**Background**

Makers of power, optical and sensor chips need silicon oxide on finished 100 mm wafers that cannot stand a hot furnace. They need a cassette-loading plasma deposition (PECVD) system, with the wafers on the powered electrode, the cathode. It grows oxide from TEOS vapour and oxygen, and cleans itself with a fluorocarbon plasma.

**Goals**

- Thickness within ±2% over a wafer.
- Stage temperature settable from 100 to 350 °C.
- Room for at least 24 wafers per loading; carriers for at least 12 supplied.
- The reactor never sees room air between wafers. Base pressure 0.002 Pa or lower; process pressure held between 40 and 90 Pa.
- TEOS can be replenished without stopping production, and a full container's spill is caught.
- If vacuum, cooling water or exhaust fails, hardware cuts the RF, heat or gas that depends on it, whatever the software asks.

**Constraints**

- Floor space 1.5 m wide by 3.2 m deep, height 2.6 m, doors shut, fittings and signal lamp included. Mass up to 1,100 kg.
- Supply: 200 V three-phase, 30 A. Water 20 °C at 0.3 MPa, air 0.6 MPa, nitrogen.
- Dry pumps, chiller and scrubber stand apart. Pump lines meet the right side: KF50 for process, KF40 for roughing. Oxygen, fluorocarbon, argon and nitrogen arrive from above on 1/4 inch face seals; the exhaust duct, 102 mm, also leaves upward.
- Indoor clean room, daily batches.
- 12 machines a year. Parts and assembly labour should stay under EUR 160,000 each.
- We are an equipment builder with machining, welding, sheet-metal and clean assembly shops. Regular suppliers offer castings, coatings, technical ceramics, mouldings, electronics, forgings, gears, tube work and vacuum components.

## Design

**Getting 24 wafers through one small door**

The reactor may not see air, so wafers must pass through a lock. Handled singly, 24 wafers mean 24 cycles of venting and pumping. Three 100 mm wafers fit on a tray of 236 mm, which cuts that to eight. I make the tray of 6061, 3 mm thick, with pockets 0.6 mm deep. The cassette gets ten slots at 12 mm pitch, so it holds 30 wafers. I supply five trays, for 15.

The cassette could stand in vacuum, but that needs another pumped chamber with a lift in it. I leave it in filtered air and lock in one tray at a time. The lock's bore of 500 mm by 110 mm holds 22 litres, which is pumped for every tray. That costs time, and I accept it.

Loading bay, lock and reactor cannot stand side by side. With two gates they take 414 + 70 + 540 + 70 + 520 = 1,614 mm, already over the 1.5 m. So they stand one behind the other, left of the middle. The right half takes most of the electrics, the pump and the lines to the right side. Gas equipment goes to the rear, behind a bulkhead, in its own exhausted space.

**The arm**

From the lock's centre the arm must reach 600 mm to the stage and 515 mm to the cassette. A one-piece slide would need a stroke of 600 mm, but its carriage could travel less than 500 mm inside the lock. A longer lock would cost depth and pumping time. A folding arm fits the round lock.

Two parallelograms with 200 mm links, geared 1:1 at the elbow, move the blade straight. At full reach the links stand at 53°: 280 + 400 × sin 53° = 600 mm. Folded, the elbow gear clears the wall by 9 mm. Both motors sit below the floor and drive concentric shafts, so the arm needs only two rotary seals.

At the stage the blade passes 7 mm above the edge ring. I estimate 5 mm of droop at the tip under 0.5 kg, which leaves little and must be measured. Three pins then rise 20 mm and lift the tray 4 mm off the blade.

**Gates that do not drag their seals**

A plain sliding gate would drag its rubber 70 mm each time. Mine first rocks 3.5 mm off its seat, then drops 70 mm. A short 40 mm cylinder does the rocking. With the air regulated to 0.5 MPa it gives 0.5 × 1,257 = 628 N, less friction about 620 N, and equal lever arms of 158 mm pass that on to the seal. Bought slit valves would do the same job, but the cost aim decides for our own, built from milled plate and stock air cylinders.

Both gates seat rearward, so air in front presses them shut with about 362 × 62 × 0.1 = 2,200 N. The price is that 620 N cannot hold that load from behind. The reactor must therefore always be vented through the lock.

**A hot, live stage in a cool chamber**

The stage is 270 mm across, of welded 316L with the heater shut inside. Its 25 mm of steel weigh about 11 kg. With 1.5 kW, 11 × 500 × 330 / 1,500 gives 20 minutes to 350 °C before losses.

It stands on a stem with a 2 mm wall. At 400 °C that conducts 16 × 0.00055 × 380 / 0.115, about 30 W, toward the rubber seals. An alumina insulator carries the stem on a water-cooled well. An earthed shield lies 2.5 mm from the stage, too close for plasma to burn there. At 400 °C the stage grows 0.9 mm in radius, which leaves 1.6 mm if the shield stays cold.

The tray grows too: 236 × 24e-6 × 380 = 2.2 mm. Its seat in the alumina edge ring is therefore 238.6 mm.

The showerhead hangs 25 mm above the tray. It has 271 holes of 1 mm in rings 13.5 mm apart, about half that gap, and a baffle above spreads the gas first.

**Chambers and frame**

Stainless chambers would resist more, but the two bodies and lids come to about 53 million mm³. Steel instead of aluminium adds 53 × 5.3 = 280 kg and breaks the mass limit. I mill them from solid 6061, which needs no tooling and leaves only small welds, and protect most of the plasma side with an anodised liner, shield and showerhead.

Vacuum loads the reactor lid with 17.5 kN. At 30 mm thick it sees about 8 MPa, and the thickness also holds the gas drillings. The 20 mm lock lid sags about half a millimetre, with 30 mm free above the tray.

The frame is mostly 50 × 50 × 3 mm S235 tube. If 200 kg rest on the two reactor bearers, the bending moment in each is about 150 N m. At the bolt holes the section modulus is about 5,300 mm³, so the stress is 28 MPa.

**Liquid TEOS and its vapour**

Two vessels, each with its own valves and flow controller, feed one header; one is meant to be refilled while the other runs. A vessel holds at most 3.5 litres. In the drip tray that stands 3,500,000 / (757 × 317) = 15 mm deep, below the mantles on their 18.5 mm bosses. The tray has no holes. Heated jackets, 30 K hotter than the vessels, keep the vapour from condensing on the way. The wetted lines are 316L.

A vessel is left to cool from its 85 °C before its filler valve is opened.

**Making twelve a year**

Nothing here pays for tooling, so the cost aim sets the processes:

- Frame tubes are sawn and drilled in jigs, and seven posts are alike so that one jig serves them.
- Covers are laser-cut and folded from 1.5 mm sheet, DC01 painted or 304 left bare.
- Gates and arm links are milled; shafts, flanges and stubs are turned.
- Ceramics are fired oversize and ground, so they stay simple rings and pins.
- Vacuum pipes are bent to one radius per size and welded. Bellows take up their errors.

I buy the RF generator, turbo pump, process valves, gauges, flow controllers, heaters, motors, cylinders and controls.

Software does not guard the dangerous energies. A relay board reads water, exhaust, air, vacuum, inner gate and lid, and its contacts permit RF, heat and gas. The stops and the side door drop two contactors in series.

**Order of assembly**

The frame is welded and coated first. The reactor is built on the bench and bolted down; then come the matcher, inner gate and vacuum lines. The lock follows with its arm inside, then the outer gate and the elevator with its bay. Gas, water and electrics come next, panels, doors and covers last.

**Against the brief**

- Floor space and height: met. 1,313 of 1,500 mm over the water valves, 2,733 of 3,200 mm deep, 2,289 of 2,600 mm to the top of the lamp.
- Mass: met on an estimate of 950 kg against 1,100 kg; to be weighed.
- Wafers: met, 30 per loading. Carriers for 15 are supplied, so a full load needs five more trays.
- Supply: met for current. The busiest phase carries 10 A and 12 A from two branches, √(100 + 144 + 120) = 19 A of the 30 A. Air is regulated from 0.6 down to 0.5 MPa. Whether water at 0.3 MPa drives the planned 2 l/min through each of three branches has to be worked out.
- Thickness ±2%: to be tested.
- 100 to 350 °C: designed for 80 to 400 °C; to be tested, with the shield gap checked hot. The stage has no cooling of its own, so I must still work out how much RF power it can take at 100 °C.
- Base and process pressure: to be tested. A 200 l/s turbo pump and a motorised throttle serve them.
- No room air between wafers: the lock and two gates provide for it, as long as the control never opens both together and the venting rule is kept. No hardware interlock enforces either, so both lockouts must be written into the control and tested before release.
- TEOS spill: met, 15 mm in a 30 mm tray.
- TEOS refill during production: not met. Taking off a rear cover ends the draught that the exhaust switch watches, and the switch cuts the gas. Before release the lower rear cover needs a small hatch at each vessel's filler valve. Its size has to be worked out together with the switch's setting, and a test must show that the draught holds with one hatch open and that the switch still catches a failed exhaust. The model still lacks these hatches.
- Hardware cut-off: provided; each chain to be tested.
- Site connections: met, with KF50 and KF40 on the right, face seals and duct on top.
- Plasma cleaning and daily batches: to be tested, for wear in the fluorocarbon plasma and for the time that eight lock cycles take.
- Cost: not costed. Parts and assembly hours must be priced against EUR 160,000 each before release. Our own gates, shared jigs, repeated covers and the absence of tooling serve it.

The weak spots I carry forward are the blade's droop, the inner gate's one-way strength and the lock cycle for every tray.

design.py (build123d, millimetres) builds the pieces and their assembly, and ends with product, the parts list, where each made piece names the folder of its shop programs. Its other words: bodies: what moves as one, the first standing still; joins: how the copies of a body hold; joints: a tree, each at 0 in the pose drawn; flexible: thin and springy; stops: copies that meet at the end of a range; loops: pins that close a linkage; couples: gears, screws, belts and cables; followers: pushed along until they touch; springs: their two ends; order: each copy with the way it comes from, and how far; show: about six seconds of the product at work; along: threaded on before the wire is fixed; prop: only held or worked on; pushed: stays until it is moved on; in_place: wound, tied or threaded where it sits; yearly: how many are made in a year; spec: the ratings, loads, sizes and flows of such a product; drives: what moves each axis; tools: tool points with their payload; unit: two parts of one bought reducer or screw; harnesses: wires and cables with their ends, holds and runs, cut to length. Part 1 of 11:

FILE: design.py
"""Cassette-loading, cathode-coupled PECVD system: cabinet, cassette elevator, load lock with transfer arm, two slit valves, reactor, RF, vacuum, gas and controls."""

from collections import defaultdict, namedtuple
from functools import cache
from itertools import pairwise
from math import acos, asin, atan2, ceil, cos, degrees, hypot, pi, radians, sin, tan

from build123d import *


# ---------------------------------------------------------------- Main sizes
WIDTH, DEPTH, HEIGHT = 1180, 2665, 1950
HALF = WIDTH / 2
SKIRT_Z = 20  # lower edge of the covers
SHEET, FOLD, SEAM = 1.5, 20, 1  # covers: thickness, depth of their folds, half the gap between two
LINE_X, TRANSFER_Z = -245, 932  # the tray's path, and its underside on the blade
CASSETTE_Y = 335
LOCK_Y, LOCK_SIZE, GATE_THICK, REACTOR_SIZE = 850, 540, 70, 520
REACTOR_Y = LOCK_Y + LOCK_SIZE / 2 + GATE_THICK + REACTOR_SIZE / 2
BED_Z, FLOOR = 825, 30  # underside of lock and reactor, and the thickness of their floors
SLIT_W, SLIT_H, SLIT_Z = 350, 50, 920  # slit 300: 336 clear between its round corners
TRAY_D, TRAY_T = 236, 3
TRAY_SEAT = 238.6  # in blade and edge ring: at 400 C the tray measures 238.3
LOCK_FEET = [(x, y) for y in (-230, 215) for x in (-200, 200)]
REACTOR_FEET = [(x, y) for y in (-215, 215) for x in (-200, 200)]
ROUGH_OUTLET, PROCESS_OUTLET = (1125, 465), (1750, 560)  # y and z on the right side
WATER_Y, WATER_Z = 1835, (267, 161)
CLEAR = {3: 3.4, 4: 4.5, 5: 5.5, 6: 6.6, 8: 9, 10: 11}  # clearance holes by thread
COARSE = {3: 0.5, 4: 0.7, 5: 0.8, 6: 1, 8: 1.25, 10: 1.5, 12: 1.75, 16: 2}  # pitches by thread
HOSE_THREAD, HOSE_PITCH = 9.73, 0.907  # G1/8
BEARING_FIT, DOWEL_FIT, PILOT_PLAY = 0.01, 0.02, 0.04  # on the diameter: interference of bearing rings and of pins, clearance of spigots
DRILL_POINT, JIG_POINT = tan(radians(20)) / 2, tan(radians(31)) / 2  # of carbide and steel drills, in diameters

# ---------------------------------------------------------------- Features
# Each works on the open BuildPart. It runs from a to b along its axis; "at" lists places across it: (x, y) for Z, (x, z) for Y, (y, z) for X.
MIDDLE = ((0, 0),)
UP, DOWN, LEFTWARD, RIGHTWARD, FORWARD, REARWARD = (0, 0, 1), (0, 0, -1), (-1, 0, 0), (1, 0, 0), (0, -1, 0), (0, 1, 0)
WAYS = {"X": RIGHTWARD, "Y": REARWARD, "Z": UP}


def across(axis, level):
    return {"X": Plane.YZ.offset(level), "Y": Plane.XZ.offset(-level), "Z": Plane.XY.offset(level)}[axis]


def corners(w, h, u=0, v=0):
    return [(u + i * w / 2, v + j * h / 2) for j in (-1, 1) for i in (-1, 1)]


def circle(d, count, start=0):
    return [(d / 2 * cos(radians(start + k * 360 / count)), d / 2 * sin(radians(start + k * 360 / count))) for k in range(count)]


def spread(pattern, centres):
    return [(u + du, v + dv) for u, v in centres for du, dv in pattern]


def slab(w, h, a, b, at=MIDDLE, axis="Z", r=0, mode=Mode.ADD):
    with BuildSketch(across(axis, a)) as outline:
        with Locations(*at):
            RectangleRounded(w, h, r) if r else Rectangle(w, h)
    extrude(outline.sketch, b - a, dir=WAYS[axis], mode=mode)


def pocket(w, h, a, b, at=MIDDLE, axis="Z", r=0):
    slab(w, h, a, b, at, axis, r, Mode.SUBTRACT)


def disc(d, a, b, at=MIDDLE, axis="Z", inner=0, mode=Mode.ADD):
    with BuildSketch(across(axis, a)) as outline:
        with Locations(*at):
            Circle(d / 2)
            if inner:
                Circle(inner / 2, mode=Mode.SUBTRACT)
    extrude(outline.sketch, b - a, dir=WAYS[axis], mode=mode)


def bore(d, a, b, at=MIDDLE, axis="Z", inner=0):
    disc(d, a, b, at, axis, inner, Mode.SUBTRACT)


def hexagon(flats, a, b, at=MIDDLE, axis="Z", mode=Mode.ADD):
    with BuildSketch(across(axis, a)) as outline:
        with Locations(*at):
            RegularPolygon(flats / 2, 6, major_radius=False)
    extrude(outline.sketch, b - a, dir=WAYS[axis], mode=mode)


def prism(points, a, b, axis="Z", r=0, mode=Mode.ADD):
    with BuildSketch(across(axis, a)) as outline:
        Polygon(*points, align=None)
        if r:
            fillet(outline.vertices(), r)
    extrude(outline.sketch, b - a, dir=WAYS[axis], mode=mode)


def turned(profile, at=Location(), mode=Mode.ADD):
    """Revolves a closed profile of (radius, height) about the z axis of "at"; a third number chamfers that corner."""
    with BuildSketch(Plane.XZ) as section:
        Polygon(*(p[:2] for p in profile), align=None)
        for r, z, size in (p for p in profile if len(p) > 2):
            chamfer(section.vertices().sort_by_distance((r, z))[0], size)
    revolve(at * section.sketch, Axis.Z.located(at), mode=mode)


def sink(profile, a, b, at, axis):
    """Sinks a round form of (radius, depth) from the face at a toward b."""
    with BuildPart(mode=Mode.PRIVATE) as form:
        turned([(0, 0), *profile])
    with Locations(*(Plane(across(axis, a).from_local_coords(p), z_dir=Vector(WAYS[axis]) * (b - a)) for p in at)):
        add(form.part, mode=Mode.SUBTRACT)


def drill(d, a, b, at=MIDDLE, axis="Z", tip=DRILL_POINT):
    """A blind hole, which ends in the drill's point."""
    depth = abs(b - a)
    sink([(d / 2, 0), (d / 2, depth), (0, depth + tip * d)], a, b, at, axis)


def tap(d, a, b, at=MIDDLE, axis="Z", pitch=None, drilled=None):
    """A blind thread. Its core hole runs on for two pitches, or is "drilled" so deep."""
    pitch, depth = pitch or COARSE[d], abs(b - a)
    core, end = round(d - pitch + 0.001, 1), drilled or depth + 2 * pitch
    sink([(d / 2, 0), (d / 2, depth), (core / 2, depth), (core / 2, end), (0, end + DRILL_POINT * core)], a, b, at, axis)


def lead_in(d, a, b, at=MIDDLE, axis="Z"):
    """The chamfer at the mouth of a bore."""
    depth = abs(b - a)
    sink([(d / 2 + depth, 0), (d / 2, depth), (0, depth)], a, b, at, axis)


def bent(points, d, radius, wall=0, mode=Mode.ADD):
    """Rod or tube through the points, with bends of one radius."""
    with BuildLine() as path:
        FilletPolyline(*points, radius=radius)
    with BuildSketch(Plane(points[0], z_dir=Vector(points[1]) - Vector(points[0]))) as section:
        Circle(d / 2)
        if wall:
            Circle(d / 2 - wall, mode=Mode.SUBTRACT)
    sweep(section.sketch, path.wire(), mode=mode)


def fold(start, end, depth, t, r=None):
    """Folds an edge of a sheet that lies under z = 0 down to -depth, at an inside radius of r or t. The sheet lies left of start to end."""
    along, outer = Vector(*end) - Vector(*start), (r or t) + t
    with BuildSketch(Plane((*start, 0), x_dir=along.cross(Vector(UP)), z_dir=-along)) as section:
        with Locations((0, -outer)):
            Circle(outer)
            Circle(outer - t, mode=Mode.SUBTRACT)
            Rectangle(outer, outer, align=Align.MIN, mode=Mode.INTERSECT)
        with Locations((outer - t, -depth)):
            Rectangle(t, depth - outer, align=Align.MIN)
    extrude(section.sketch, along.length, dir=along.normalized())


def pan(w, h, depth, t, sides="SENW", r=None):
    """A sheet of w x h overall, its outer face at z = 0, folded down on the sides named by the compass."""
    bend = (r or t) + t
    x0, x1 = -w / 2 + bend * ("W" in sides), w / 2 - bend * ("E" in sides)
    y0, y1 = -h / 2 + bend * ("S" in sides), h / 2 - bend * ("N" in sides)
    flat = [(x0, y0), (x1, y0), (x1, y1), (x0, y1)]
    prism(flat, -t, 0)
    for k, side in enumerate("SENW"):
        if side in sides:
            fold(flat[k], flat[(k + 1) % 4], depth, t, r)

# ---------------------------------------------------------------- Walls and places
# On a wall, u runs to the right as seen from outside, v upward, and "out" away from the machine.
FRONT, RIGHT = Plane.XZ.location, Plane.YZ.offset(HALF).location
LEFT = Plane((-HALF, 0, 0), x_dir=FORWARD, z_dir=LEFTWARD).location
REAR = Plane((0, DEPTH, 0), x_dir=LEFTWARD, z_dir=REARWARD).location
ROOF, GROUND = Pos(0, 0, HEIGHT), Location()
FLIP = Rot(0, 180, 0)
TO_RIGHT, TO_LEFT, TO_FRONT, TO_REAR = Rot(0, 90, 0), Rot(0, -90, 0), Rot(90, 0, 0), Rot(-90, 0, 0)  # where a piece's z then points


def on(base, points, out=0, turn=Location()):
    return [base * Pos(u, v, out) * turn for u, v in points]


def point(at):
    return [round(v, 3) for v in at.position]


def way(at):
    return [round(v, 6) + 0.0 for v in at.z_axis.direction]


# ---------------------------------------------------------------- Sockets of the bought units
Socket = namedtuple("Socket", "by at")  # what plugs in, and the place on the unit's face that it leaves along z
Shroud = namedtuple("Shroud", "w h high plug")  # h is 0 if it is round; plug: how far that stands out of the shroud
SHROUDS = {"M8": Shroud(10, 0, 8, 30), "M12": Shroud(14, 0, 10, 40), "M12 power": Shroud(17, 0, 12, 46), "M17": Shroud(20, 0, 12, 52), "C13": Shroud(30, 22, 3, 44),
          "D-sub": Shroud(31, 12, 6, 34), "D-sub 15": Shroud(39, 12, 6, 34), "D-sub 37": Shroud(69, 12, 6, 34), "RJ45": Shroud(17, 16, 3, 22), "Micro-Fit": Shroud(18, 10, 8, 8),
          "pluggable 5.08": Shroud(18, 12, 4, 10), "fitting": Shroud(11, 0, 10, 0), "lead": Shroud(10, 0, 3, 0)}


def shroud_of(by):
    return SHROUDS.get(by) or SHROUDS[by.rpartition(" ")[0]]


def sockets(*places):
    for by, at in places:
        s = shroud_of(by)
        with BuildPart(mode=Mode.PRIVATE) as shroud:
            if s.h:
                slab(s.w, s.h, -2, s.high, r=2)
                pocket(s.w - 3, s.h - 3, 0, s.high, r=1)
            else:
                disc(s.w, -2, s.high)
                bore(s.w - 5, 0, s.high)
                if s.w > 12:
                    disc(s.w - 7, 0, s.high - 1)  # the contacts' carrier
        add(at * shroud.part)


# ---------------------------------------------------------------- Screws
# All are stainless; those in vacuum are vented. Set screws, and the screws and nuts of all that moves, get a low-outgassing thread lock. Each module lists its sets with fasten().
CAP, BUTTON, FLANGED, PAN, HEX, SUNK, THUMB, SET = "Cap screw", "Button screw", "Flanged screw", "Pan screw", "Hex bolt", "Sunk screw", "Thumb screw", "Set screw"
STANDARDS = {CAP: "ISO4762", BUTTON: "ISO7380", PAN: "ISO7045", HEX: "ISO4017", SUNK: "ISO10642", SET: "ISO4026"}
CAP_HEADS = {3: (5.5, 2.5), 4: (7, 3), 5: (8.5, 4), 6: (10, 5), 8: (13, 6), 10: (16, 8)}  # diameter, key
PAN_HEADS = {3: (5.6, 2.4), 4: (8, 3.1), 5: (9.5, 3.7)}  # diameter, height
Fastening = namedtuple("Fastening", "kind d length places body")
FASTENINGS = {}


def fasten(name, kind, d, length, places, body="frame"):
    FASTENINGS[name] = Fastening(kind, d, length, places, body)


def screw_name(kind, d, length):
    return f"{kind} M{d}x{length}"


def screw_places(*size):
    return [at for f in FASTENINGS.values() if f[:3] == size for at in f.places]


@cache
def make_screw(kind, d, length):
    with BuildPart() as screw:
        shank = [(0, -length), (0.4 * d, -length), (d / 2, 0.1 * d - length)]
        if kind == CAP:
            head, key = CAP_HEADS[d]
            turned([*shank, (d / 2, 0), (head / 2, 0), (head / 2, 0.9 * d), (0.45 * head, d), (0, d)])
            hexagon(key, 0.45 * d, d, mode=Mode.SUBTRACT)
        elif kind == BUTTON:
            turned([*shank, (d / 2, 0), (0.95 * d, 0), (0.9 * d, 0.2 * d), (0.4 * d, 0.55 * d), (0, 0.55 * d)])
            hexagon(0.6 * d, 0.2 * d, d, mode=Mode.SUBTRACT)
        elif kind == FLANGED:
            turned([*shank, (d / 2, 0), (1.18 * d, 0), (1.18 * d, 0.2 * d), (0.9 * d, 0.2 * d), (0.4 * d, 0.55 * d), (0, 0.55 * d)])
            hexagon(0.6 * d, 0.2 * d, d, mode=Mode.SUBTRACT)
        elif kind == PAN:
            head, high = PAN_HEADS[d]
            turned([*shank, (d / 2, 0), (head / 2, 0), (head / 2, 0.45 * high), (0.3 * head, high), (0, high)])
            pocket(d, 0.2 * d, 0.4 * high, high)
            pocket(0.2 * d, d, 0.4 * high, high)
        elif kind == HEX:
            turned([*shank, (d / 2, 0), (0, 0)])
            hexagon(CAP_HEADS[d][0], 0, 0.66 * d)
        elif kind == SUNK:
            turned([*shank, (d / 2, -0.62 * d), (1.12 * d, 0), (0, 0)])
            hexagon(0.6 * d, -0.44 * d, 0, mode=Mode.SUBTRACT)
        elif kind == THUMB:
            turned([*shank, (d / 2, 0), (9, 0), (9, 1.5), (6, 2), (6, 7), (5, 8), (0, 8)])
            pocket(12, 1.5, 6, 8)
        else:
            turned([*shank, (d / 2, 0), (0, 0)])
            hexagon(d / 2, -d / 2, 0, mode=Mode.SUBTRACT)
    return screw.part


# ---------------------------------------------------------------- Words for the product
WHITE = "#d9dae0 paint"
FRAME_STEEL = {"material": "mild steel S235", "finish": WHITE}
PAINTED = {"material": "steel DC01", "finish": WHITE}
PANEL = {"material": "aluminium 5052-H32", "finish": "#e6e5e6 paint"}
GALVANISED = {"material": "galvanised steel DX51D", "finish": "zinc steel"}
STAINLESS = {"material": "stainless steel 304", "finish": "stainless steel"}
WETTED = {"material": "stainless steel 316L", "finish": "stainless steel"}
ALUMINIUM = {"material": "aluminium 6061-T6", "finish": "aluminium"}
ALUMINIUM_SHEET = {"material": "aluminium 5052-H32", "finish": "aluminium"}
ANODISED = {"material": "aluminium 6061-T6", "finish": "grey anodised aluminium"}
ALUMINA = {"material": "ceramic Al2O3", "finish": "white ceramic"}
ACRYLIC = {"material": "acrylic", "finish": "clear"}
ACETAL = {"material": "acetal (POM)", "finish": "white plastic"}
COPPER = {"material": "copper", "finish": "copper"}


def bought(name, finish, grams, material=None, threads=()):
    return {"bought": name, "finish": finish, "grams": grams, **({"material": material} if material else {}), **({"threads": threads} if threads else {})}


def tapped(d, a, b, at=MIDDLE, axis="Z", pitch=None, male=False):
    """The threads that go with bore() or disc() of the same sizes."""
    pitch = pitch or COARSE[d]
    return [{"male": male, "d": d, "pitch": pitch, "from": list(across(axis, a).from_local_coords(p)), "to": list(across(axis, b).from_local_coords(p))} for p in at]


def screw_piece(kind, d, length):
    if kind == THUMB:
        return bought(f"slotted knurled panel screw M{d}x{length}", "stainless steel", 9, "stainless steel 304", tapped(d, 0, -length, male=True))
    if kind == FLANGED:
        return bought(f"vented flanged button screw M{d}x{length}", "stainless steel", 2, "stainless steel 304", tapped(d, 0, -length, male=True))
    return {"bought": f"{STANDARDS[kind]} M{d}x{length}", "finish": "stainless steel", "material": "stainless steel 304"}


def copies(piece, first, last=None):
    """copies("Pin", 3) names the first three; copies("Pin", 4, 6) the next three."""
    return [f"{piece}-{k}" for k in (range(first, last + 1) if last else range(1, first + 1))]


def screws(name):
    """The copies of one set of screws."""
    this = FASTENINGS[name]
    before = sum(len(f.places) for f in list(FASTENINGS.values())[:list(FASTENINGS).index(name)] if f[:3] == this[:3])
    return copies(screw_name(*this[:3]), before + 1, before + len(this.places))


def listed(names):
    return [names] if isinstance(names, str) else list(names)


def joined(how, names, to):
    """Joins each copy to one other, or each to its own of as many."""
    names = listed(names)
    return [[a, b, how] for a, b in zip(names, [to] * len(names) if isinstance(to, str) else to, strict=True)]


def put(names, first, *more):
    """A step of assembly: a direction and its travel, or several moves from its place outward."""
    if more and isinstance(more[0], tuple):
        return {"put": listed(names), "path": [list(move) for move in (first, *more)]}
    return {"put": listed(names), "from": list(first), "travel": more[0] if more else 100}


def each(names, *moves):
    return [put(name, *moves) for name in names]


def screwed(*sets, room=1, singly=False):
    """Steps that drive these sets of screws in, each from its length and "room" away: one step for each direction, or for each screw."""
    steps = {}
    for name in sets:
        for copy, at in zip(screws(name), FASTENINGS[name].places):
            steps.setdefault((tuple(way(at)), FASTENINGS[name].length, copy if singly else name), []).append(copy)
    return [put(names, direction, length + room) for (direction, length, _), names in steps.items()]


def group(name, steps, *moves):
    """Built aside, then put in as one."""
    return [{"group": name, "steps": steps}, put("@" + name, *moves)]


def joint(name, kind, base, moves, at, axis, span=None, **more):
    return {"name": name, "type": kind, "on": base, "moves": moves, "at": point(at), "axis": list(axis), **({"range": list(span)} if span else {}), **more}


def stop(name, at, *between):
    return {"joint": name, "at": at, "between": list(between)}


# ================================================================ Frame
# Welded box tube 50 x 50 x 3 on levelling feet and casters
TUBE, TUBE_WALL, TUBE_R, TUBE_VENT = 50, 3, 4.5, 8
SIDE_X, MID_X = HALF - FOLD - TUBE / 2, 50
INNER_X = SIDE_X - TUBE / 2
PARTITION_POST_W = 30  # it stands 20 clear of the load lock
POST_Y, STUB_Y = (FOLD + TUBE / 2, 1065, 1910, DEPTH - FOLD - TUBE / 2), (620, 1475)
ROOF_T, PAN_T, FLOOR_COLLAR = 2, 2, 2
BASE_Z, SILL_Z, WAIST_Z, TOP_Z = 75, 675, 785, HEIGHT - ROOF_T - TUBE / 2
FOOT_Z, HEAD_Z = BASE_Z + TUBE / 2, TOP_Z - TUBE / 2  # where the posts begin and end
SILL_TOP, WAIST_TOP, PAN_Z = SILL_Z + TUBE / 2, WAIST_Z + TUBE / 2, FOOT_Z + PAN_T
BAYS = [(a + TUBE / 2, b - TUBE / 2) for a, b in zip(POST_Y, POST_Y[1:])]
BED_BOLTS = spread(LOCK_FEET, [(LINE_X, LOCK_Y)]) + spread(REACTOR_FEET, [(LINE_X, REACTOR_Y)])
BEARER_Y = sorted({y for x, y in BED_BOLTS})
BULKHEAD_Y, BULKHEAD_T = BAYS[2][0], 2
BULKHEAD, FLOORS = Pos(0, BULKHEAD_Y + BULKHEAD_T, PAN_Z) * TO_FRONT, [Pos(0, y, FOOT_Z) for y in POST_Y[:3]]
FOOT_PLATE, FOOT_X, CASTER_X, CASTER_HOLES = (200, 110, 12), 60, -40, corners(56, 56)
FOOT_BOSS, FOOT_TOP = (32, 32), 78  # each foot screws 8 down or 20 up in its boss; 6 up, the casters carry
FOOT_PLATES = [Pos(0, y, FOOT_Z - FOOT_PLATE[2]) * Rot(0, 0, turn) * Pos(INNER_X - FOOT_PLATE[0] / 2, 0)
               for y in (BAYS[0][0] + FOOT_PLATE[1] / 2, BAYS[2][1] - FOOT_PLATE[1] / 2, BAYS[1][0] + FOOT_PLATE[1] / 2) for turn in (180, 0)]

# What is screwed to the frame
RACK_X, RACK_W, RACK_HOLES, RACK_T = 300, 478, 465, 3  # JIS rack, holes at 50
RACK_LEFT, RACK_RIGHT = RACK_X - RACK_HOLES / 2, RACK_X + RACK_HOLES / 2
UPPER_SCREW_Z, BLANK_SCREW_Z = (1639, 1689, 1839, 1889), (739, 939)
STRIP_SCREW_Z, OPERATOR_SCREW_Z = range(1089, 1490, 50), range(989, 1590, 100)
HEATER_PANEL_Z, HEATER_PANEL_SCREW_Y, HEATER_PANEL_SCREW_Z = 1735, 58, (1615, 1855)
PARTITION_SCREW_Z = (860, 1360, 1865)
CORNER_TRIM_X, CORNER_TRIM_Z, SIDE_TRIM_Z = 556, (850, 1800), (300, 900, 1550)
HEADER_BOSSES = [(120, 1932), (480, 1932)]
SIDE_HINGE_Z, SIDE_HINGE_HOLES = [840 + 264 * k for k in range(5)], (12, 36)
PORT_SCREW_OFF, PORT_SCREW_Z = 13, {"rough": (425, 505), "process": (520, 600), "water": (140, 290)}
ROOF_SPANS = [(FOLD + SEAM, POST_Y[1] - SEAM), (POST_Y[1] + SEAM, POST_Y[2] - SEAM), (POST_Y[2] + SEAM, DEPTH - FOLD - SEAM)]
ROOF_SCREW_Y = [y for a, b in ROOF_SPANS for y in (a + 100, b - 100)]

# What is screwed to the floors and the bulkhead
GENERATOR_AT, GENERATOR_FEET = (299, 40), [(-227, 60), (-227, 400), (-150, 462), (150, 462)]
STAND_AT, STAND_FEET = (-120, 160), corners(200, 120)
VESSELS_AT, VESSEL_FEET = [(-220, 2280), (220, 2280)], circle(200, 3, 90)
GAS_LINE_X, GAS_LINE_Z = LINE_X + 150, 940
GAS_STANDOFFS = corners(580, 600, 0, GAS_LINE_Z)
SOLENOIDS_AT, SOLENOID_FEET = (300, 1150), [(-137, 0), (137, 0)]
REGULATOR_AT, REGULATOR_FEET = (440, 1360), [(-30, 0), (30, 0)]
EXHAUST_SWITCH_AT = (440, 1545)
CABLE_PORTS = {"mains": (490, 130), "heaters": (470, 660), "signals": (15, 540), "pilots": (380, 960)}
GROMMET_HOLE, GROMMET_BORE, TIE_SLOT, TIE_BRIDGE = 40, 32, (10, 4), 8


def tie_slots(copy, place, t):
    """A pair of slots beside each cable tie on this sheet, which stands at "place"."""
    sheet = Plane(place)
    for hold in (hold for h in HARNESSES for hold in h.holds.values() if hold.get("tie") == copy and abs(sheet.z_dir.dot(Vector(hold["along"]))) < 0.5):
        at = sheet.to_local_coords(Vector(hold["at"]))
        pair = [(0, side * (TIE_BRIDGE + TIE_SLOT[1]) / 2) for side in (-1, 1)]
        turn = 1 if abs(sheet.x_dir.dot(Vector(hold["along"]))) > 0.5 else -1
        pocket(*TIE_SLOT[::turn], -t, t, spread([p[::turn] for p in pair], [(at.X, at.Y)]), r=1)


def box_tube(axis, start, end, w=TUBE):
    """Frame tube along an axis from its origin, with a vent hole for welding."""
    slab(w, TUBE, 0, end - start, axis=axis, r=TUBE_R)
    pocket(w - 2 * TUBE_WALL, TUBE - 2 * TUBE_WALL, 0, end - start, axis=axis, r=TUBE_R - TUBE_WALL)
    if axis == "Z":
        bore(TUBE_VENT, 0, TUBE, [(0, 25)], "Y")
    else:
        bore(TUBE_VENT, -TUBE, 0, [(25, 0) if axis == "X" else (0, 25)])


def trim_holes(at, axis, side):
    """For a trim's screws in the wall on that side, and for their heads in the wall opposite."""
    bore(CLEAR[5], *sorted((0, side * TUBE)), at, axis)
    bore(10, *sorted((0, -side * TUBE)), at, axis)


@cache
def make_plain_tube(axis, start, end):
    with BuildPart() as tube:
        box_tube(axis, start, end)
    return tube.part


@cache
def make_long_rail():
    """Those of base and top are drilled alike, in one jig."""
    with BuildPart() as rail:
        box_tube("Y", FOLD, DEPTH - FOLD)
        bore(5, 0, TUBE, [(0, y - FOLD) for y in ROOF_SCREW_Y])
    return rail.part


@cache
def make_cross_rail():
    return make_plain_tube("X", -INNER_X, INNER_X)


CROSS_RAILS = [*((y, BASE_Z) for y in (*POST_Y, STUB_Y[0])), (POST_Y[0], SILL_Z), *((y, WAIST_Z) for y in POST_Y[2:]), *((y, TOP_Z) for y in POST_Y[1:])]


@cache
def make_head_rail():
    with BuildPart() as rail:
        box_tube("X", -INNER_X, INNER_X)
        trim_holes(spread(HEADER_BOSSES, [(INNER_X, -TOP_Z)]), "Y", -1)
    return rail.part


PAD_SLEEVE = 20  # it keeps the bolt from crushing the tube


@cache
def make_bearer():
    with BuildPart() as rail:
        box_tube("X", -INNER_X, INNER_X)
        bore(PAD_SLEEVE + 0.2, -TUBE, TUBE, [(x + INNER_X, 0) for x, y in BED_BOLTS[:2]])
    return rail.part


@cache
def make_bed_pad():
    with BuildPart() as pad:
        disc(36, 0, BED_Z - WAIST_TOP)
        disc(PAD_SLEEVE, -TUBE, 0)
        bore(CLEAR[10], -TUBE, BED_Z - WAIST_TOP)
    return pad.part


@cache
def make_middle_waist_rail():
    return make_plain_tube("Y", *BAYS[1])


SIDE_CATCH_Y, CATCH_HOLES = 300, [(-30, 0), (30, 0)]


@cache
def make_catch_rail():
    with BuildPart() as rail:
        box_tube("Y", *BAYS[0])
        bore(4, 0, TUBE, spread(CATCH_HOLES, [(SIDE_CATCH_Y - BAYS[0][0], 0)]), "X")
    return rail.part


@cache
def make_deck_rail():
    with BuildPart() as rail:
        box_tube("Y", BAYS[0][0], STUB_Y[0] - TUBE / 2)
        bore(6, 0, TUBE, [(0, y - BAYS[0][0]) for y in DECK_SCREW_Y])
    return rail.part


DECK_RAIL_X, DECK_SCREW_Y = (-480, MID_X), (130, 440)


def up_post(offset, heights, start=FOOT_Z):
    return [(offset, z - start) for z in heights]


@cache
def make_post():
    """All seven are drilled alike, in one jig: for a side trim, the heater panel, the port plates and the side door's hinges."""
    with BuildPart() as post:
        box_tube("Z", FOOT_Z, HEAD_Z)
        trim_holes(up_post(0, SIDE_TRIM_Z), "X", -1)
        bore(5, 0, TUBE, up_post(HEATER_PANEL_SCREW_Y - POST_Y[0], HEATER_PANEL_SCREW_Z), "X")
        bore(5, 0, TUBE, up_post(PORT_SCREW_OFF, PORT_SCREW_Z["rough"]) + up_post(-PORT_SCREW_OFF, PORT_SCREW_Z["process"] + PORT_SCREW_Z["water"]), "X")
        bore(4, 0, TUBE, up_post(-15, [z - d for z in SIDE_HINGE_Z for d in SIDE_HINGE_HOLES]), "X")
    return post.part


@cache
def make_rack_post():
    with BuildPart() as post:
        box_tube("Z", FOOT_Z, HEAD_Z)
        bore(5, -TUBE, 0, up_post(RACK_RIGHT - SIDE_X, (*BLANK_SCREW_Z, *OPERATOR_SCREW_Z, *UPPER_SCREW_Z)), "Y")
        trim_holes(up_post(CORNER_TRIM_X - SIDE_X, CORNER_TRIM_Z), "Y", -1)
        trim_holes(up_post(0, SIDE_TRIM_Z), "X", 1)
    return post.part


@cache
def make_mullion():
    with BuildPart() as post:
        box_tube("Z", SILL_TOP, HEAD_Z)
        bore(5, -TUBE, 0, up_post(RACK_LEFT - MID_X, (*BLANK_SCREW_Z, *STRIP_SCREW_Z, *UPPER_SCREW_Z), SILL_TOP), "Y")
        bore(5, -TUBE, 0, up_post(HEATER_PANEL_SCREW_Y - POST_Y[0], HEATER_PANEL_SCREW_Z, SILL_TOP), "X")
        bore(5, 0, TUBE, up_post(0, PARTITION_SCREW_Z, SILL_TOP), "X")
        bore(CLEAR[4], -TUBE, 0, spread(spread(leaf_holes(PANEL_HINGE, -1), PANEL_HINGES), [(-MID_X, -SILL_TOP)]), "Y")  # for the tips of the panel hinges' screws
    return post.part


@cache
def make_partition_post():
    with BuildPart() as post:
        box_tube("Z", WAIST_TOP, HEAD_Z, PARTITION_POST_W)
        bore(5, 0, TUBE, up_post(0, PARTITION_SCREW_Z, WAIST_TOP), "X")
    return post.part


@cache
def make_short_tube():
    """Five stand under the waist; two are the waist rails of the rear bay."""
    return make_plain_tube("Z", FOOT_Z, WAIST_Z - TUBE / 2)


STUB_POSTS = [*((x, STUB_Y[0]) for x in (*DECK_RAIL_X, SIDE_X)), (-SIDE_X, STUB_Y[1]), (SIDE_X, STUB_Y[1])]


@cache
def make_foot_plate():
    with BuildPart() as plate:
        slab(*FOOT_PLATE[:2], 0, FOOT_PLATE[2], r=6)
        bore(18, 0, FOOT_PLATE[2], [(FOOT_X, 0)])
        bore(6, 0, FOOT_PLATE[2], spread(CASTER_HOLES, [(CASTER_X, 0)]))
    return plate.part


@cache
def make_foot_boss():
    return make_sleeve(16, *FOOT_BOSS)


def floor_sheet(y0, y1):
    """A floor from its front edge rearward, lapping the cross rails."""
    slab(2 * INNER_X - 2, y1 - y0, 0, PAN_T, [(0, (y1 - y0) / 2)])


def floor_threads(d, at):
    """Collars, drawn down out of the sheet and tapped."""
    disc(d + PAN_T, -FLOOR_COLLAR, 0, at)
    bore(d, -FLOOR_COLLAR, PAN_T, at)


@cache
def make_front_floor():
    with BuildPart() as floor:
        floor_sheet(POST_Y[0], POST_Y[1] - SEAM)
        pocket(TUBE + 6, TUBE + 6, 0, PAN_T, [(x, STUB_Y[0] - POST_Y[0]) for x in DECK_RAIL_X], r=3)
        floor_threads(5, spread(spread(GENERATOR_FEET, [GENERATOR_AT]) + spread(STAND_FEET, [STAND_AT]), [(0, -POST_Y[0])]))
        tie_slots("Front floor-1", FLOORS[0], PAN_T)
    return floor.part


@cache
def make_middle_floor():
    with BuildPart() as floor:
        floor_sheet(POST_Y[1], POST_Y[2] - SEAM)
        pocket(200, 10, 0, PAN_T, [(x, 300 + 30 * k) for x in (-250, 250) for k in range(8)], r=4)  # air leaves downward
        tie_slots("Middle floor-1", FLOORS[1], PAN_T)
    return floor.part


@cache
def make_rear_floor():
    with BuildPart() as floor:
        floor_sheet(POST_Y[2], POST_Y[3])
        floor_threads(5, CLEAT_THREADS)
        tie_slots("Rear floor-1", FLOORS[2], PAN_T)
    return floor.part


@cache
def make_bulkhead():
    """Front wall of the exhausted gas cabinet; its origin is the middle of its lower edge."""
    with BuildPart() as wall:
        slab(2 * SIDE_X, TOP_Z - PAN_Z, 0, BULKHEAD_T, [(0, (TOP_Z - PAN_Z) / 2)])
        pocket(TUBE + 4, TUBE + 4, 0, BULKHEAD_T, [(x, z - PAN_Z) for x in (-SIDE_X, SIDE_X) for z in (WAIST_Z, TOP_Z)])
        bore(52, 0, BULKHEAD_T, [(GAS_LINE_X, GAS_LINE_Z - PAN_Z)])
        bore(GROMMET_HOLE, 0, BULKHEAD_T, spread(CABLE_PORTS.values(), [(0, -PAN_Z)]))
        bore(4, 0, BULKHEAD_T, spread(spread(SOLENOID_FEET, [SOLENOIDS_AT]) + spread(REGULATOR_FEET, [REGULATOR_AT, EXHAUST_SWITCH_AT]), [(0, -PAN_Z)]))
        tie_slots("Bulkhead-1", BULKHEAD, BULKHEAD_T)
        bore(EXHAUST_TAP, 0, BULKHEAD_T, spread([EXHAUST_SWITCH_AT], [(0, -PAN_Z)]))
    return wall.part


@cache
def make_levelling_foot():
    with BuildPart() as foot:
        turned([(0, 0), (35, 0), (35, 5), (14, 16), (8, 16), (8, FOOT_TOP), (0, FOOT_TOP)])
        hexagon(24, 16, 28)
    return foot.part


@cache
def make_nut(d, flats, high):
    with BuildPart() as nut:
        hexagon(flats, 0, high)
        bore(d, 0, high)
    return nut.part


CASTER_AXLE = (-16, -57)


@cache
def make_caster_fork():
    with BuildPart() as fork:
        slab(72, 72, -4, 0, r=6)
        disc(56, -18, -4)
        prism([(-24, -18), (20, -18), (-6, -65), (-26, -65)], -20, 20, "Y")
        pocket(80, 34, -70, -22)
        disc(10, -20, 20, [CASTER_AXLE], "Y")
        bore(CLEAR[6], -4, 0, CASTER_HOLES)
    return fork.part


@cache
def make_caster_wheel():
    with BuildPart() as wheel:
        disc(50, -16, 16, axis="Y", inner=10.1)
    return wheel.part


fasten("casters", CAP, 6, 12, [p for at in FOOT_PLATES[:4] for p in on(at * Pos(CASTER_X, 0), CASTER_HOLES, -4, FLIP)])

LEFT_POSTS, RIGHT_POSTS = copies("Post", 4), ["Rack post-1", *copies("Post", 5, 7)]
LEFT_WAIST, RIGHT_WAIST = ["Catch rail-2", "Middle waist rail-1", "Short tube-6"], ["Catch rail-1", "Middle waist rail-2", "Short tube-7"]


# ================================================================ Skins and covers
LONG_BEND_R = 3  # inside the folds of sheets that are as tall as the machine
# A cover is a folded pan on a wall, from u0 to u1 and v0 to v1, screwed to bosses on the frame. Openings are (w, h, u, v).
Cover = namedtuple("Cover", "wall u0 u1 v0 v1 screws pulls openings", defaults=((), (), ()))
BOSS_D, BOSS_H, EDGE = 12, FOLD - SHEET, 14  # EDGE: from a seam to its screws
PULL, PULL_CUT = (80, 60), (72, 52)
TRIM_Y, GAS_SEAM_Z, HINGE_GAP = 120, 1447, 7
RACK_EDGES = (RACK_X - RACK_W / 2 - SEAM, RACK_X + RACK_W / 2 + SEAM)
DOOR_W, DOOR_H, DOOR_X, DOOR_Z, DOOR_GAP = 438, 650, -266, 1071, 2
DOOR_HINGES = [(DOOR_X + DOOR_W / 2 + DOOR_GAP / 2, DOOR_Z + dz) for dz in (-219, 219)]
LEAF_W, LEAF_T, LEAF_HOLE, KNUCKLE = 16, 1.5, 11, 6  # butt hinges
DOOR_HINGE, PANEL_HINGE, FLAP_HINGE = 72, 50, 30  # their lengths
WINDOWS = {"heater": (375, 276, -271, 1735), "pump": (254, 346, -119, 288), "generator": (434, 168, 294, 201)}
WINDOW_RIM, WINDOW_SCREW, PANE_T, WINDOW_FRAME_T, CLINCH_HOLE = 19, 11, 2, 2, 6.4
TOWER_AT, TOWER_HOLES, TOWER_PORT = (-550, 1822), [(0, -18), (0, 36)], 12
UTILITY_AT = (2455, 205)


def leaf_holes(length, side):
    return [(side * LEAF_HOLE, v) for v in (-length / 3, length / 3)]


def window_screws(name):
    w, h, u, v = WINDOWS[name]
    return corners(w - 2 * WINDOW_SCREW, h - 2 * WINDOW_SCREW, u, v)


def window_opening(name):
    w, h, u, v = WINDOWS[name]
    return w - 2 * WINDOW_RIM, h - 2 * WINDOW_RIM, u, v


def side_cover(wall, y0, y1, z0, z1, screw_z, pulls, openings=()):
    """A cover between two seams of a side; the last one runs on to the rear corner."""
    sign = 1 if wall is RIGHT else -1
    ends, screw_y = ((y0 + SEAM, y1), (y0 + EDGE, POST_Y[3])) if y1 == DEPTH else ((y0 + SEAM, y1 - SEAM), (y0 + EDGE, y1 - EDGE))
    return Cover(wall, *sorted(sign * y for y in ends), z0, z1, [(sign * y, z) for y in screw_y for z in screw_z], [(sign * y, z) for y, z in pulls], openings)


LOW, HIGH = (SKIRT_Z, WAIST_Z - 2 * SEAM), (WAIST_Z + 2 * SEAM, HEIGHT)
LEFT_SEAMS, RAIL_EDGE = (TRIM_Y, (TRIM_Y + POST_Y[2]) / 2, POST_Y[2]), 130  # these covers are screwed to the rails
HALF_COVER, HALF_SCREWS = (HEIGHT - SKIRT_Z) / 2 - SEAM, 700  # at the left and rear, the gas cabinet has two like covers each
HALVES_Z = (SKIRT_Z + HALF_COVER / 2, HEIGHT - HALF_COVER / 2)
COVERS = {
    "Upper skin": Cover(FRONT, -HALF, RACK_EDGES[0], SILL_TOP + SEAM, HEIGHT, [(-SIDE_X, 865), (-SIDE_X, 1644), (37, 865), (37, 1800)], [(-272, 1479)],
                        [window_opening("heater"), (DOOR_W + 2 * DOOR_GAP, DOOR_H + 2 * DOOR_GAP, DOOR_X, DOOR_Z)]),
    "Lower skin": Cover(FRONT, -HALF, HALF, SKIRT_Z, SILL_TOP - 2 * SEAM, corners(2 * SIDE_X, 382, 0, 405), [(-311, 544), (320, 544)],
                        [window_opening("pump"), window_opening("generator")]),
    "Power cover": Cover(RIGHT, STUB_Y[0] + SEAM, POST_Y[1] - SEAM, *LOW,
                         [(STUB_Y[0] + EDGE, BASE_Z), (STUB_Y[0] + EDGE, 684), (POST_Y[1] - EDGE, 170), (POST_Y[1] - EDGE, 684)], [(843, 550)]),
    "Roughing cover": side_cover(RIGHT, POST_Y[1], STUB_Y[1], *LOW, (BASE_Z, 745), [(1270, 550)], [(100, 120, ROUGH_OUTLET[0] + 2, ROUGH_OUTLET[1]), (22, 56, 1438, 82)]),
    "Exhaust cover": side_cover(RIGHT, STUB_Y[1], POST_Y[2], *LOW, (BASE_Z, 745), [(1597, 550)], [(120, 140, *PROCESS_OUTLET), (90, 245, WATER_Y, 210)]),
    "Utility cover": side_cover(RIGHT, POST_Y[2], DEPTH, *LOW, (BASE_Z, 702), [(2250, 720)], [(250, 190, *UTILITY_AT)]),
    "Reactor cover": side_cover(RIGHT, POST_Y[1] + HINGE_GAP - SEAM, POST_Y[2], *HIGH, (936, 1810), [(1495, 1206), (1495, 1629)],
                                [(50, 66, 1804, 1544), (50, 66, 1804, 1325), (36, 130, 1824, 888)]),
    "Gas cover": side_cover(RIGHT, POST_Y[2], DEPTH, HIGH[0], GAS_SEAM_Z - 2 * SEAM, (900, 1348), [(2285, 1062)], [(90, 88, 2545, 1067)]),
    "Gas top cover": side_cover(RIGHT, POST_Y[2], DEPTH, GAS_SEAM_Z + 2 * SEAM, HEIGHT, (1547, 1856), [(2285, 1548)]),
    # Left side and rear
    **{f"{piece}-{k}": Cover(LEFT, SEAM - y1, -y0 - SEAM, *band, [(-y, z) for y in (y0 + RAIL_EDGE, y1 - RAIL_EDGE) for z in screw_z], [(-(y0 + y1) / 2, z) for z in pull_z])
       for piece, band, screw_z, pull_z in (("Left upper cover", HIGH, (WAIST_Z + EDGE, TOP_Z), (1206, 1629)), ("Left lower cover", LOW, (BASE_Z, WAIST_Z - EDGE), (550,)))
       for k, (y0, y1) in enumerate(pairwise(LEFT_SEAMS), 1)},
    **{f"Left gas cover-{k}": side_cover(LEFT, POST_Y[2], DEPTH, z - HALF_COVER / 2, z + HALF_COVER / 2, (z - HALF_SCREWS / 2, z + HALF_SCREWS / 2), [(2285, z)]) for k, z in enumerate(HALVES_Z, 1)},
    **{f"Rear cover-{k}": Cover(REAR, FOLD + SEAM - HALF, HALF - FOLD - SEAM, z - HALF_COVER / 2, z + HALF_COVER / 2, corners(2 * SIDE_X, HALF_SCREWS, 0, z), [(-315, z), (315, z)],
                                [(200, 8, u, z - 300 + 20 * n) for u in (-220, 0, 220) for n in range(3)]) for k, z in enumerate(HALVES_Z, 1)},
}
# Trims are screwed from inside the frame, into bosses welded to their backs.
TRIMS = {
    "Header": Cover(FRONT, RACK_EDGES[0] + SEAM, RACK_EDGES[1] - SEAM, 1914, HEIGHT, HEADER_BOSSES),
    "Corner trim": Cover(FRONT, RACK_EDGES[1], HALF, SILL_TOP + SEAM, HEIGHT, [(CORNER_TRIM_X, z) for z in CORNER_TRIM_Z]),
    "Right trim": Cover(RIGHT, FOLD + SEAM, TRIM_Y, SKIRT_Z, HEIGHT, [(POST_Y[0], z) for z in SIDE_TRIM_Z]),
    "Left trim": Cover(LEFT, -TRIM_Y, -FOLD - SEAM, SKIRT_Z, HEIGHT, [(-POST_Y[0], z) for z in SIDE_TRIM_Z]),
}
PORT_BLANK_AT, PORT_BLANK_HOLES = (1150, 1010), corners(84, 84)
SPARE_SCREWS = {"Power cover": (748, 630), "Utility cover": (2267, 348)}
COVER_COPIES = {name if "-" in name else f"{name}-1": c for name, c in COVERS.items()}


def middle_of(c):
    return c.wall * Pos((c.u0 + c.u1) / 2, (c.v0 + c.v1) / 2)


def within(c, points):
    """Places on the wall, seen from the middle of a cover or panel."""
    return spread(points, [(-(c.u0 + c.u1) / 2, -(c.v0 + c.v1) / 2)])


def cover_pan(c):
    pan(c.u1 - c.u0, c.v1 - c.v0, FOLD, SHEET)
    bore(6.5, -SHEET, 0, within(c, c.screws))
    pocket(*PULL_CUT, -SHEET, 0, within(c, c.pulls))
    for w, h, u, v in c.openings:
        pocket(w, h, -SHEET, 0, within(c, [(u, v)]), r=2)


@cache
def make_upper_skin():
    c = COVERS["Upper skin"]
    with BuildPart() as skin:
        cover_pan(c)
        bore(CLINCH_HOLE, -SHEET, 0, within(c, window_screws("heater")))
        bore(CLEAR[3], -SHEET, 0, within(c, spread(leaf_holes(DOOR_HINGE, 1), DOOR_HINGES)))
        bore(CLEAR[4], -SHEET, 0, within(c, spread(TOWER_HOLES, [TOWER_AT])))
        bore(TOWER_PORT, -SHEET, 0, within(c, [TOWER_AT]))  # the tower's cable
    return skin.part


@cache
def make_lower_skin():
    c = COVERS["Lower skin"]
    with BuildPart() as skin:
        cover_pan(c)
        bore(CLINCH_HOLE, -SHEET, 0, within(c, window_screws("pump") + window_screws("generator")))
    return skin.part


@cache
def make_reactor_cover():
    c = COVERS["Reactor cover"]
    with BuildPart() as cover:
        cover_pan(c)
        bore(70, -SHEET, 0, within(c, [PORT_BLANK_AT]))
        bore(3, -SHEET, 0, within(c, spread(PORT_BLANK_HOLES, [PORT_BLANK_AT])))
    return cover.part


@cache
def make_cover(name):
    with BuildPart() as cover:
        cover_pan(COVERS[name])
        if name in SPARE_SCREWS:
            bore(3, -SHEET, 0, within(COVERS[name], [SPARE_SCREWS[name]]))
    return cover.part


@cache
def make_power_cover():
    return make_cover("Power cover")


@cache
def make_roughing_cover():
    return make_cover("Roughing cover")


@cache
def make_exhaust_cover():
    return make_cover("Exhaust cover")


@cache
def make_utility_cover():
    return make_cover("Utility cover")


@cache
def make_gas_cover():
    return make_cover("Gas cover")


@cache
def make_gas_top_cover():
    return make_cover("Gas top cover")


@cache
def make_left_upper_cover():
    return make_cover("Left upper cover-1")


@cache
def make_left_lower_cover():
    return make_cover("Left lower cover-1")


@cache
def make_left_gas_cover():
    return make_cover("Left gas cover-1")


@cache
def make_rear_cover():
    return make_cover("Rear cover-1")


@cache
def make_trim(name, r=None):
    c = TRIMS[name]
    with BuildPart() as trim:
        pan(c.u1 - c.u0, c.v1 - c.v0, FOLD, SHEET, r=r)
    return trim.part


@cache
def make_header():
    return make_trim("Header")


@cache
def make_corner_trim():
    return make_trim("Corner trim")


@cache
def make_side_trim():
    return make_trim("Right trim", LONG_BEND_R)


@cache
def make_cover_boss():
    with BuildPart() as boss:
        disc(BOSS_D, 0, BOSS_H, inner=5)
    return boss.part


COVER_BOSSES = [at for c in COVERS.values() for at in on(c.wall, c.screws, -FOLD)]
TRIM_BOSSES = [at for c in TRIMS.values() for at in on(c.wall, c.screws, -FOLD)]
GAS_BOSSES = [Pos(x, BULKHEAD_Y + BULKHEAD_T, z) * TO_REAR for x, z in GAS_STANDOFFS]
MANTLE_BOSSES = on(GROUND, spread(VESSEL_FEET, VESSELS_AT), PAN_Z + SHEET)
BOSSES = TRIM_BOSSES + COVER_BOSSES + GAS_BOSSES + MANTLE_BOSSES
GAS_BOSS_COPIES = copies("Cover boss", len(BOSSES) - len(MANTLE_BOSSES))[-len(GAS_BOSSES):]
MANTLE_BOSS_COPIES = copies("Cover boss", len(BOSSES))[-len(MANTLE_BOSSES):]


def tube_under(boss):
    """The frame tube that a cover's boss is welded to."""
    x, y, z = boss.position
    side = 1 if x < 0 else 2
    if abs(x) < INNER_X:
        return "Mullion-1"
    if not FOOT_Z < z < HEAD_Z:
        return f"Long rail-{side if z < FOOT_Z else side + 2}"
    uprights = zip(POST_Y + STUB_Y, (LEFT_POSTS if x < 0 else RIGHT_POSTS) + ["Short tube-3", "Short tube-5"])
    return next((name for post_y, name in uprights if abs(y - post_y) < TUBE), LEFT_WAIST[y > POST_Y[1]])


FRAME_BOSSES = dict(zip(copies("Cover boss", len(BOSSES))[len(TRIM_BOSSES):], COVER_BOSSES))
fasten("covers", THUMB, 5, 12, [at * Pos(0, 0, FOLD) for at in COVER_BOSSES])
fasten("spare", PAN, 3, 6, on(RIGHT, SPARE_SCREWS.values()))
for name, trim in TRIMS.items():
    fasten(name, CAP, 5, 16, on(trim.wall, trim.screws, -FOLD - TUBE_WALL, FLIP))


def barbs(w, h, t):
    """Two catches on a body h high, that spring out behind a panel t thick."""
    for side in (-1, 1):
        prism([(side * (h / 2 - 0.5), -t), (side * (h / 2 + 0.7), -t), (side * (h / 2 - 0.5), -t - 6)], -w / 2, w / 2, "X")


@cache
def make_recessed_pull():
    w, h = (size - 0.2 for size in PULL_CUT)
    with BuildPart() as pull:
        slab(*PULL, 0, 2, r=2)
        slab(w, h, -17, 0)
        pocket(w - 3, h - 3, -15.5, 0)
        pocket(w - 3, 29, 0, 2, [(0, 16 - h / 2)])
        barbs(30, h, SHEET)
    return pull.part


PULLS = [(copy, at) for copy, c in COVER_COPIES.items() for at in on(c.wall, c.pulls)]


@cache
def make_window_layer(name, t, framed):
    w, h, u, v = WINDOWS[name]
    with BuildPart() as layer:
        slab(w, h, 0, t, r=12)
        bore(CLEAR[5], 0, t, spread(window_screws(name), [(-u, -v)]))
        if framed:
            pocket(*window_opening(name)[:2], 0, t, r=10)
    return layer.part


@cache
def make_heater_pane():
    return make_window_layer("heater", PANE_T, False)


@cache
def make_heater_window_frame():
    return make_window_layer("heater", WINDOW_FRAME_T, True)


@cache
def make_pump_pane():
    return make_window_layer("pump", PANE_T, False)


@cache
def make_pump_window_frame():
    return make_window_layer("pump", WINDOW_FRAME_T, True)


@cache
def make_generator_pane():
    return make_window_layer("generator", PANE_T, False)


@cache
def make_generator_window_frame():
    return make_window_layer("generator", WINDOW_FRAME_T, True)


@cache
def make_clinch_nut():
    with BuildPart() as nut:
        turned([(2.5, -0.9), (CLINCH_HOLE / 2, -0.9), (CLINCH_HOLE / 2, 0), (4.35, 0), (4.35, 2), (2.5, 2)])
    return nut.part


WINDOW_SCREWS = {f"window screw {k}": at for k, at in enumerate(on(FRONT, window_screws("heater"), PANE_T + WINDOW_FRAME_T), 1)}  # undone by hand to set the heaters
WINDOW_SCREW_TURN = 11 * 360
for name, at in WINDOW_SCREWS.items():
    fasten(name, THUMB, 5, 12, [at], name)
fasten("lower windows", PAN, 5, 10, on(FRONT, window_screws("pump") + window_screws("generator"), PANE_T + WINDOW_FRAME_T))


@cache
def make_name_plate():
    with BuildPart() as plate:
        slab(195, 25, 0, 1, r=1)
    return plate.part


@cache
def make_port_blank():
    with BuildPart() as plate:
        slab(100, 100, 0, SHEET, r=3)
        bore(CLEAR[3], 0, SHEET, PORT_BLANK_HOLES)
    return plate.part


fasten("port blank", PAN, 3, 6, on(RIGHT * Pos(*PORT_BLANK_AT), PORT_BLANK_HOLES, SHEET))

# ---------------------------------------------------------------- Signal tower
TOWER_PLATE, TOWER_PLATE_V = (56, 200, 3), 20
TOWER_BLOCK, TOWER_MITRE, TOWER_HOLLOW, TOWER_WALL = (35, 100, 50), 20, 24, 3
POLE_D, POLE_OUT, POLE_SEAT, POLE_SCREW_V = 18, 32, -10, (2, 22)
LAMP_D, LAMP_Z, LENS_H, LAMP_CAP, LAMP_ROD = 50, 2191, 30, 8, 6
TOWER_FOOT = FRONT * Pos(*TOWER_AT, TOWER_PLATE[2])
TOWER = Pos(TOWER_AT[0], -TOWER_PLATE[2] - POLE_OUT, LAMP_Z)


@cache
def make_tower_plate():
    w, h, t = TOWER_PLATE
    with BuildPart() as plate:
        slab(w, h, -t, 0, [(0, TOWER_PLATE_V)], r=2)
        bore(CLEAR[4], -t, 0, TOWER_HOLES)
        bore(TOWER_PORT + 8, -t, 0)  # room for the grommet
    return plate.part


@cache
def make_tower_bracket():
    w, h, out = TOWER_BLOCK
    with BuildPart() as bracket:
        prism([(-h / 2, 0), (h / 2, 0), (h / 2, out), (out * tan(radians(TOWER_MITRE)) - h / 2, out)], -w / 2, w / 2, "X")
        pocket(w - 2 * TOWER_WALL, out - 2 * TOWER_WALL, -h / 2, TOWER_HOLLOW - h / 2, [(0, out / 2)], "Y", r=6)
        bore(POLE_D + 0.1, POLE_SEAT, h / 2, [(0, POLE_OUT)], "Y")
        bore(10, 0, POLE_OUT)
        tap(4, 0, 12, TOWER_HOLES)
        bore(4, 0, w / 2, [(v, POLE_OUT) for v in POLE_SCREW_V], "X")
    return bracket.part


@cache
def make_tower_pole():
    foot = TOWER_AT[1] + POLE_SEAT - LAMP_Z
    with BuildPart() as pole:
        turned([(7, foot), (POLE_D / 2, foot), (POLE_D / 2, -68), (13, -68), (15, -48), (22, -44), (LAMP_D / 2, -36), (LAMP_D / 2, 0), (0, 0), (0, -40), (7, -40)])
        disc(LAMP_ROD, 0, 3 * LENS_H)  # the centre rod, on which the cap holds the lenses down
        disc(LAMP_D, 3 * LENS_H, 3 * LENS_H + LAMP_CAP)
        fillet(pole.edges().sort_by(Axis.Z)[-1], 3)
        bore(8, 0, POLE_D, [(0, foot - POLE_SEAT)], "Y")
    return pole.part


@cache
def make_tower_lens():
    with BuildPart() as lens:
        disc(LAMP_D, 0, LENS_H, inner=LAMP_ROD)
        chamfer(lens.edges().filter_by(GeomType.CIRCLE), 0.8)
    return lens.part


SIGNAL_TOWER = "three-tier LED signal tower on a pole, 24 V 4 W"
fasten("tower bracket", PAN, 4, 10, on(FRONT * Pos(*TOWER_AT), TOWER_HOLES, -SHEET, FLIP))
fasten("tower pole", PAN, 4, 10, on(TOWER_FOOT, [(POLE_D / 2 + 10, v) for v in POLE_SCREW_V], POLE_OUT, TO_RIGHT))

# ---------------------------------------------------------------- Loading door
# A tinted pane, clamped at each side between an outer strip and a tapped inner one. A third backing, behind the skin, takes the fixed leaves' screws
DOOR = FRONT * Pos(DOOR_X, DOOR_Z)
STRIP_W, STRIP_T, DOOR_PANE_T, BACKING_T = 30, 2, 5, 3
DOOR_T, STRIP_U = STRIP_T + DOOR_PANE_T + BACKING_T, (DOOR_W - STRIP_W) / 2
DOOR_HANDLE = (100, 7, 30)  # centres, rod, stand-out
HINGE_SIDE_SCREWS, HANDLE_SIDE_SCREWS = [(STRIP_U, v) for v in (-305, -145, 0, 145, 305)], [(-STRIP_U, v) for v in (-305, -135, 135, 305)]
DOOR_LEAF_SCREWS = spread(spread(leaf_holes(DOOR_HINGE, -1), DOOR_HINGES), [(-DOOR_X, -DOOR_Z)])


def handle_feet(centres, u=0, v=0):
    return [(u, v - centres / 2), (u, v + centres / 2)]


@cache
def make_door_pane():
    with BuildPart() as pane:
        slab(DOOR_W, DOOR_H, 0, DOOR_PANE_T, r=2)
        bore(5, 0, DOOR_PANE_T, HINGE_SIDE_SCREWS + HANDLE_SIDE_SCREWS + DOOR_LEAF_SCREWS + handle_feet(DOOR_HANDLE[0], -STRIP_U))
    return pane.part


@cache
def make_door_strip(hinge_side):
    with BuildPart() as strip:
        slab(STRIP_W, DOOR_H, 0, STRIP_T, r=2)
        bore(CLEAR[4], 0, STRIP_T, [(0, v) for u, v in (HINGE_SIDE_SCREWS if hinge_side else HANDLE_SIDE_SCREWS)])
        if hinge_side:
            bore(CLEAR[3], 0, STRIP_T, spread(DOOR_LEAF_SCREWS, [(-STRIP_U, 0)]))
        else:
            bore(CLEAR[4], 0, STRIP_T, handle_feet(DOOR_HANDLE[0]))
    return strip.part


@cache
def make_hinge_strip():
    return make_door_strip(True)


@cache
def make_door_backing():
    """It has the holes of both sides."""
    with BuildPart() as strip:
        slab(STRIP_W, DOOR_H, 0, BACKING_T, r=2)
        bore(4, 0, BACKING_T, sorted({(0, v) for u, v in HINGE_SIDE_SCREWS + HANDLE_SIDE_SCREWS}))
        bore(3, 0, BACKING_T, spread(DOOR_LEAF_SCREWS, [(-STRIP_U, 0)]))
        bore(CLEAR[4], 0, BACKING_T, handle_feet(DOOR_HANDLE[0]))
    return strip.part


@cache
def make_handle_strip():
    return make_door_strip(False)


HANDLE_THREAD_L = 16


@cache
def make_bow_handle(centres, d, out):
    with BuildPart() as handle:
        bent([(0, -centres / 2, 0), (0, -centres / 2, out - d / 2), (0, centres / 2, out - d / 2), (0, centres / 2, 0)], d, 9)
        bore(4, 0, HANDLE_THREAD_L, handle_feet(centres))
    return handle.part
